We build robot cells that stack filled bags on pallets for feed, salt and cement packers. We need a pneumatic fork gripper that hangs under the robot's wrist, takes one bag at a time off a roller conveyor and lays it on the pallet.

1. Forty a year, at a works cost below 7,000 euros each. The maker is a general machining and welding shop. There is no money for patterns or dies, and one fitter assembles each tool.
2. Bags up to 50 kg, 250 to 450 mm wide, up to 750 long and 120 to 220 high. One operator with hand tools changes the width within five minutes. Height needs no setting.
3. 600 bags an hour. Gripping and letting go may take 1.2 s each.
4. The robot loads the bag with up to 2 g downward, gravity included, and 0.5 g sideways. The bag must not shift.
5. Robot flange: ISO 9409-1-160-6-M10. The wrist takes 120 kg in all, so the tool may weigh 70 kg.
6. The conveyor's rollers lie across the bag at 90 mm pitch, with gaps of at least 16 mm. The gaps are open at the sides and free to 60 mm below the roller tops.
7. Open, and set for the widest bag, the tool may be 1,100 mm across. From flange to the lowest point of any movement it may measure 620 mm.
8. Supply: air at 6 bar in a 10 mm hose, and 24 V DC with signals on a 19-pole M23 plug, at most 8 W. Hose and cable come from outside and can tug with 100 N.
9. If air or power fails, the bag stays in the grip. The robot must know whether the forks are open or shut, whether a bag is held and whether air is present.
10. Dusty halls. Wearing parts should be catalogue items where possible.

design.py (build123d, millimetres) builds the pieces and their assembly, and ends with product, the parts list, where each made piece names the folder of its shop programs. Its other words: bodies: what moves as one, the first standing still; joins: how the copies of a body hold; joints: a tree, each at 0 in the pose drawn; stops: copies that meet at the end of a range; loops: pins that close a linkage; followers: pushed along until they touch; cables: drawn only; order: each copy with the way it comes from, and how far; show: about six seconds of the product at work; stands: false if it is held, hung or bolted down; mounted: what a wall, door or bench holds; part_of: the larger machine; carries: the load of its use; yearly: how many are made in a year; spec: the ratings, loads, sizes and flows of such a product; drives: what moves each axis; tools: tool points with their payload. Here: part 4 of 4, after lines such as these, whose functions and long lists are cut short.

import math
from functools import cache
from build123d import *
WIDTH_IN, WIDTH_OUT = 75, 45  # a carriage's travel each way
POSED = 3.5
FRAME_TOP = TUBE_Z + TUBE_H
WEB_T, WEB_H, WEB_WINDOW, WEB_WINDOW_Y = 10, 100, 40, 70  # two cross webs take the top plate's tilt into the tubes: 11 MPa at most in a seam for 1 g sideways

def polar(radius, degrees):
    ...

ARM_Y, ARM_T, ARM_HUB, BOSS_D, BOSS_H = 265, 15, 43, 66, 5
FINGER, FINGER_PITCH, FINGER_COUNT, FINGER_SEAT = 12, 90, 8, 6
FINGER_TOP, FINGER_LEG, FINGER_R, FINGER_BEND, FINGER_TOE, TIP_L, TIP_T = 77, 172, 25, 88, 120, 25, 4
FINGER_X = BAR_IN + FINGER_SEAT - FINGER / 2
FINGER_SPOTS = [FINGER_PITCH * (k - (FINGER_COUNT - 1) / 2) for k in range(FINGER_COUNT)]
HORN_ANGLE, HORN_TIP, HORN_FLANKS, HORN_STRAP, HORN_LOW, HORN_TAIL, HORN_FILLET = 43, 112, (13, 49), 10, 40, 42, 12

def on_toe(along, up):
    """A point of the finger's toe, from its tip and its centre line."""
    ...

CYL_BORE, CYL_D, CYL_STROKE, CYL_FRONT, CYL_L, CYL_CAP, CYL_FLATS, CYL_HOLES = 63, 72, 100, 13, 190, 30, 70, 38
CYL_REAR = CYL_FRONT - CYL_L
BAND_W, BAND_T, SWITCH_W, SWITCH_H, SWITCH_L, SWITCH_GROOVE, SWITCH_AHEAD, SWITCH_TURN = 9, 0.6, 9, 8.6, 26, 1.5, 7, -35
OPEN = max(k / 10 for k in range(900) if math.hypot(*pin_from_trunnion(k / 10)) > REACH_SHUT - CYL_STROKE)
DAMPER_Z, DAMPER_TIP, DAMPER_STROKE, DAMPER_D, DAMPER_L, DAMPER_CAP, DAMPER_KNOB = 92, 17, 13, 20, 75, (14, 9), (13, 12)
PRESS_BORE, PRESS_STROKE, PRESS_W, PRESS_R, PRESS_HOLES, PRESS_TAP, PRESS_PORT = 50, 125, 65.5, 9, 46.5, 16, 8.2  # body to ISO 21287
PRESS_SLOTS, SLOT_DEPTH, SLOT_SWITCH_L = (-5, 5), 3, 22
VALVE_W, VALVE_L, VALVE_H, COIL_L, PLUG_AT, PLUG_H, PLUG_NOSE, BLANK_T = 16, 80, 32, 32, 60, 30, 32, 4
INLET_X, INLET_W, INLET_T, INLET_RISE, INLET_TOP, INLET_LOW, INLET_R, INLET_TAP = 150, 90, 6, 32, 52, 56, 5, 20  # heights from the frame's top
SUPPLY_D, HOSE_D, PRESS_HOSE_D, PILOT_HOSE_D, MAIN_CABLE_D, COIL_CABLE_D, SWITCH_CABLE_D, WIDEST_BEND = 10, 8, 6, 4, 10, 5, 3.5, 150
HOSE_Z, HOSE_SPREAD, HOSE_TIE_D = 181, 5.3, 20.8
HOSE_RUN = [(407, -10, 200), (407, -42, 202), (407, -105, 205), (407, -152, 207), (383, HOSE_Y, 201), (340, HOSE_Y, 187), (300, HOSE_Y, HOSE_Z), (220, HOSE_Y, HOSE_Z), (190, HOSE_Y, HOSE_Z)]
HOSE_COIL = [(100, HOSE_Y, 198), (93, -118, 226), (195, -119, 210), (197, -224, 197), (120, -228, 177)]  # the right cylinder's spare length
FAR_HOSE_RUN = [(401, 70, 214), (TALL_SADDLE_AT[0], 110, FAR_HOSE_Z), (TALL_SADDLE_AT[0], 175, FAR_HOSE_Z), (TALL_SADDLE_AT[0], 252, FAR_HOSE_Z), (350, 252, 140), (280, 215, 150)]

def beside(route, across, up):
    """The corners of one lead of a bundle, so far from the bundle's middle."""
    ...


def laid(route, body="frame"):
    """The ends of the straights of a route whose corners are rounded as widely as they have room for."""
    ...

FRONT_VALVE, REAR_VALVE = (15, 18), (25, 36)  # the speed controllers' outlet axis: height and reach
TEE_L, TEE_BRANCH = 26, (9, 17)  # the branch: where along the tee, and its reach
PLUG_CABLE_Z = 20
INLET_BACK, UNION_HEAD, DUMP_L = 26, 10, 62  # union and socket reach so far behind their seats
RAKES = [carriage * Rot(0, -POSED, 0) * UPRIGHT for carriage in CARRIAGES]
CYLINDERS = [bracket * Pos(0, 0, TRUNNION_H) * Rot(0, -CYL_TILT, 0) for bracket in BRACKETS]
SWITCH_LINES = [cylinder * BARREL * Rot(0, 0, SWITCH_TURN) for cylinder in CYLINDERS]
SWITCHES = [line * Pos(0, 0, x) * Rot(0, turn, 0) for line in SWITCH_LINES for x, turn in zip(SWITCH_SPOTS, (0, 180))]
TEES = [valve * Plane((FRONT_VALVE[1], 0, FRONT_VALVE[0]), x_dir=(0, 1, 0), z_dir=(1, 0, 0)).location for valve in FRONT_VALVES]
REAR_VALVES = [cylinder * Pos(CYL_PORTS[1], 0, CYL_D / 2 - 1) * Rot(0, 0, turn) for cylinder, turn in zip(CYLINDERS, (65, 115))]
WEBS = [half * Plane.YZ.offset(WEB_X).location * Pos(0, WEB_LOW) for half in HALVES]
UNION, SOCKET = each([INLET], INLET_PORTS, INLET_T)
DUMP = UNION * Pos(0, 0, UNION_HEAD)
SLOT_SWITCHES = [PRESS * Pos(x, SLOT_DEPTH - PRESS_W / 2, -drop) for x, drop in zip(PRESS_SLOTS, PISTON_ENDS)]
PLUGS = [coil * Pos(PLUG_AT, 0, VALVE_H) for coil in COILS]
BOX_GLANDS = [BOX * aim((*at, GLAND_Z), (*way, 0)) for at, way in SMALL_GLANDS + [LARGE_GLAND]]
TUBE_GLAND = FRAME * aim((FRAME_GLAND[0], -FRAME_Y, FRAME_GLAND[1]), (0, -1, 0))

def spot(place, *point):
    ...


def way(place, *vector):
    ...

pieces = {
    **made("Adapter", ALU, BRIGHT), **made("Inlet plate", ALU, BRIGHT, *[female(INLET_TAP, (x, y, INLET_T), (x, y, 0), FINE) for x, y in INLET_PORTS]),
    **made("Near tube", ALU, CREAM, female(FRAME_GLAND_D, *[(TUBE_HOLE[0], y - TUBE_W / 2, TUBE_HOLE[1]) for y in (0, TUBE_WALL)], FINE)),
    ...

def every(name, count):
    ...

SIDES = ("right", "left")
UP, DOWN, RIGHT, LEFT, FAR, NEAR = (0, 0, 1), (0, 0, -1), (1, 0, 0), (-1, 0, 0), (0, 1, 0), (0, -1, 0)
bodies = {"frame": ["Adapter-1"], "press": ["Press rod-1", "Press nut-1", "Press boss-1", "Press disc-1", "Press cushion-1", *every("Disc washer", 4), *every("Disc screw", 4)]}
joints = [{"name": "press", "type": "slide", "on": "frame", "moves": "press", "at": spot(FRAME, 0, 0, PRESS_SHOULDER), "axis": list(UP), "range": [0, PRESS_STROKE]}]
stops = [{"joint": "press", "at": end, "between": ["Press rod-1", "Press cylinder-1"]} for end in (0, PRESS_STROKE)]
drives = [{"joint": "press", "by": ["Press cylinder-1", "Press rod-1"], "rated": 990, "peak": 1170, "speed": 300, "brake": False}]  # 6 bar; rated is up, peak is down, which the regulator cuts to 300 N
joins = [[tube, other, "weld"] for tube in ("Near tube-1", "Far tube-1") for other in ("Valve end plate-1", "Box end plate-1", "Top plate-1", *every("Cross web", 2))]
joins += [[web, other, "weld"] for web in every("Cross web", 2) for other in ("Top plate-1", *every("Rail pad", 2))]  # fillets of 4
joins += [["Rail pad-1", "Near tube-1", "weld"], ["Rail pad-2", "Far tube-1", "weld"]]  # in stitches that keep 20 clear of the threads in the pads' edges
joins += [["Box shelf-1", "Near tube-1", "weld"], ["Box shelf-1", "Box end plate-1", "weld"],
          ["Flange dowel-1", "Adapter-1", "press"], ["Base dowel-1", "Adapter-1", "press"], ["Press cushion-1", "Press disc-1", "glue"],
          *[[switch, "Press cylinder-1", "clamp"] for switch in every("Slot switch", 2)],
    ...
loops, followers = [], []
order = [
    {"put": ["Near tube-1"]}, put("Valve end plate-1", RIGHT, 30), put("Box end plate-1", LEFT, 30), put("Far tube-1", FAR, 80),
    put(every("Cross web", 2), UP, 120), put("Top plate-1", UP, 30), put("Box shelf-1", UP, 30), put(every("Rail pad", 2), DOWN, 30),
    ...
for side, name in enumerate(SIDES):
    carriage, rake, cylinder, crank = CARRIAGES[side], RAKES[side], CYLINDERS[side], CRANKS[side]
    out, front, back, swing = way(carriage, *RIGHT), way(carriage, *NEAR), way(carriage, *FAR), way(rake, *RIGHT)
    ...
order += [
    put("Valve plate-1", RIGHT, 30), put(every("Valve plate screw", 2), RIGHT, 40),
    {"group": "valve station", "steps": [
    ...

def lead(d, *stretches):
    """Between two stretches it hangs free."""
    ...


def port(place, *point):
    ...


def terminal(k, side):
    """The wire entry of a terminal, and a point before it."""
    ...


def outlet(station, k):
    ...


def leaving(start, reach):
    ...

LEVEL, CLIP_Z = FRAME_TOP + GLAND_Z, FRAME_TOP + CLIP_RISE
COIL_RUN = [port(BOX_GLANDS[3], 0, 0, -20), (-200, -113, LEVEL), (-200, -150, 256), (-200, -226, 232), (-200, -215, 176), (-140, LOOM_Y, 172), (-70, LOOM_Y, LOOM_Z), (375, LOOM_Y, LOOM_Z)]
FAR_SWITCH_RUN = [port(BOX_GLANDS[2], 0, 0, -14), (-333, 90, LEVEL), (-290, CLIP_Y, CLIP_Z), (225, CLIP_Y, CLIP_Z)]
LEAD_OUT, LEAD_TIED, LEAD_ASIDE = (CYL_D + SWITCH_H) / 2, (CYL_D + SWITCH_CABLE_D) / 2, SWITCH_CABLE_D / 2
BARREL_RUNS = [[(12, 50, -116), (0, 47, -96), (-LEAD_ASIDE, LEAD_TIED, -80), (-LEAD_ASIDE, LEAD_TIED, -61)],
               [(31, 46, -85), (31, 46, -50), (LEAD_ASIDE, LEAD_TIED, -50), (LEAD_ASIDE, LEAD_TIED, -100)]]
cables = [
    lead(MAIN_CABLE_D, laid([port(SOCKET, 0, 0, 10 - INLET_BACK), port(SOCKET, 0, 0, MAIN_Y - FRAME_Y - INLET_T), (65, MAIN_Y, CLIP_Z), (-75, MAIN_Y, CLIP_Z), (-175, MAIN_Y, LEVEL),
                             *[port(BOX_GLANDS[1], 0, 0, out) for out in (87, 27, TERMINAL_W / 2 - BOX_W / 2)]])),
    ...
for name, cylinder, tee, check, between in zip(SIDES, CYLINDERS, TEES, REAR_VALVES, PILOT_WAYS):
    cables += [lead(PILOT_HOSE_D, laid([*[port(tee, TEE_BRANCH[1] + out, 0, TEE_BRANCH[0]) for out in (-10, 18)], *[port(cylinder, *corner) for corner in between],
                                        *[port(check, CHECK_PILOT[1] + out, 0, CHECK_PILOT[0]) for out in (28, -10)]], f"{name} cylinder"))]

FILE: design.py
for k in range(2):  # to the rear and the front speed controller; to the front and the rear switch
    ends = [[port(TEES[side], 0, 0, TEE_L + out) if k else port(REAR_VALVES[side], REAR_VALVE[1] + out, 0, REAR_VALVE[0]) for out in (10, -10)] for side in (0, 1)]
    switches = [[port(line, *corner) for corner in BARREL_RUNS[k]] + [port(switch, 0, LEAD_OUT, -SWITCH_L / 2 - out) for out in (5, 0)] for line, switch in zip(SWITCH_LINES, SWITCHES[k::2])]
    run, near_gland = beside(HOSE_RUN + HOSE_COIL, *polar(HOSE_SPREAD, 240 - 120 * k)), [port(BOX_GLANDS[0], 4 * k - 2, 2, out) for out in (-14, 50)]
    press_gland = [port(BOX_GLANDS[0], 4 * k - 2, -2, out) for out in (-14, 44)]
    slot = [port(SLOT_SWITCHES[k], 0, -5.5, (2 * k - 1) * out) for out in ((95, 35)[k], SLOT_SWITCH_L / 2)]
    cables += [
        lead(HOSE_D, laid([*leaving(outlet(0, k), 70 + 18 * k), (outlet(0, k).X + 4, 35 + 18 * k, 193 + 9 * k), *run[1:], *([(60, run[-1].Y, run[-1].Z)] if k == 0 else [])]), laid(ends[0], "right cylinder")),
        lead(HOSE_D, laid([*leaving(outlet(1, k), 100 + 9 * k), *beside(FAR_HOSE_RUN, (HOSE_D + 1) * (k - 0.5), 0)]), laid(ends[1], "left cylinder")),
        lead(SWITCH_CABLE_D, laid([*terminal(8 + k, -1), (-360, -140, LEVEL), *near_gland, (-330, -230, 178 + 8 * k), (-290, -230, 166 + 14 * k), (-215, -218 - 5 * k, 105 + 35 * k)]), laid(switches[0], "right cylinder")),
        lead(SWITCH_CABLE_D, laid([*terminal(12 + k, -1), (-360, -25, LEVEL), *beside(FAR_SWITCH_RUN, -2, 4 * k - 2), (229 + 5 * k, 182 - 4 * k, FRAME_TOP + 5), (226 + 5 * k, 208 + 5 * k, FRAME_TOP)]), laid(switches[1], "left cylinder")),
        lead(SWITCH_CABLE_D, laid([*terminal(10 + k, -1), (-360, -140, LEVEL), *press_gland, *[port(TUBE_GLAND, 4 * k - 2, 0, out) for out in (52, 31, -54, -100)],
                                   port(WEBS[1], WEB_WINDOW_Y, WEB_H / 2 + 5 - 10 * k, -25), *slot])),
    ]
for k, plug in enumerate(PLUGS):
    run, (nose, bend) = beside(COIL_RUN, *polar(COIL_CABLE_D + 0.1, 60 * k)), [port(plug, PLUG_NOSE + out, 0, PLUG_CABLE_Z) for out in (-20, 36)]
    step = COIL_CABLE_D * (k // 2)
    onward = [(420, run[-1].Y, run[-1].Z)] if k % 2 == 0 else [(360, run[-1].Y, run[-1].Z), (395 + step, run[-1].Y, run[-1].Z), (393 + step, -160, 172), (389 + step, -115, 188), (418 + step, -17, 181), (441, 60, 174 - step)]
    cables += [lead(COIL_CABLE_D, laid([*terminal(2 + k, 1), *run[:-1], *onward, bend, nose]))]

SHUT, WIDE = -POSED, round(OPEN - POSED, 1)
product = {
    "name": "Pneumatic fork gripper for palletizing bags",
    "yearly": 40,
    "pieces": pieces, "bodies": bodies, "joins": joins, "joints": joints, "loops": loops, "stops": stops, "followers": followers, "drives": drives, "cables": cables, "order": order,
    "tools": [{"on": "Finger-4", "at": spot(RAKES[0], FINGER_X + on_toe(-FINGER_TOE / 2, 0)[0], on_toe(-FINGER_TOE / 2, FINGER / 2)[1] - FINGER_TOP, FINGER_SPOTS[3]), "payload_kg": 50}],  # both rakes share the bag
    "carries": [{"on": every("Finger", 2 * FINGER_COUNT), "newtons": 1300}],  # the bag at 2 g, and the press on it
    "show": [
        {"move": {"press": PRESS_STROKE, "right rake": WIDE, "left rake": WIDE}, "seconds": 1},  # open over the conveyor
        {"move": {"right width": -WIDTH_IN / 2, "left width": -WIDTH_IN / 2}, "seconds": 1},  # set by hand for a narrower bag, with the lock screws eased
        {"move": {"right rake": SHUT, "left rake": SHUT}, "seconds": 0.8},  # close under the bag
        {"move": {"press": 0}, "seconds": 0.7},  # hold it down for the flight
        {"move": {"right rake": WIDE, "left rake": WIDE}, "seconds": 0.8},  # drop it on the pallet
        {"move": {"press": PRESS_STROKE}, "seconds": 0.6},
        {"move": {"press": 0, "right rake": 0, "left rake": 0, "right width": 0, "left width": 0}, "seconds": 1.2},
    ],
    "stands": False, "mounted": ["Adapter-1", *every("Flange screw", 6)], "part_of": "palletizing robot",
    "spec": {"grams": 63000,
             "volts": 24, "watts": 8, "mates": [["Adapter-1", "PCD 160"]],
             "loads": [*[{"joint": f"{side} rake", "newton_metres": 225} for side in SIDES],  # a cylinder's full push against a jammed bag
                       {"on": "Press disc-1", "newtons": 240, "way": list(FAR)},  # all that the pad's friction takes of a swinging bag
                       {"on": "Horn-1", "newtons": 1900, "way": way(RAKES[0], *polar(1, HORN_ANGLE - 90), 0),  # its full pull against a damper that is set too hard
                        "at": spot(RAKES[0] * Rot(0, 0, HORN_ANGLE), DAMPER_Z, -HORN_FLANKS[0], ARM_Y)}],
             "flows": [{"of": "air", "bar": 6, "in": spot(DUMP, 0, 0, DUMP_L - 2), "out": spot(UNION, 0, 0, -INLET_T), "bore": 6},
                       {"of": "air", "bar": 6, "in": spot(REAR_VALVES[0], REAR_VALVE[1] - 2, 0, REAR_VALVE[0]), "out": spot(CYLINDERS[0], CYL_REAR + CYL_CAP + 20, 0, 0), "bore": 4}]},
}
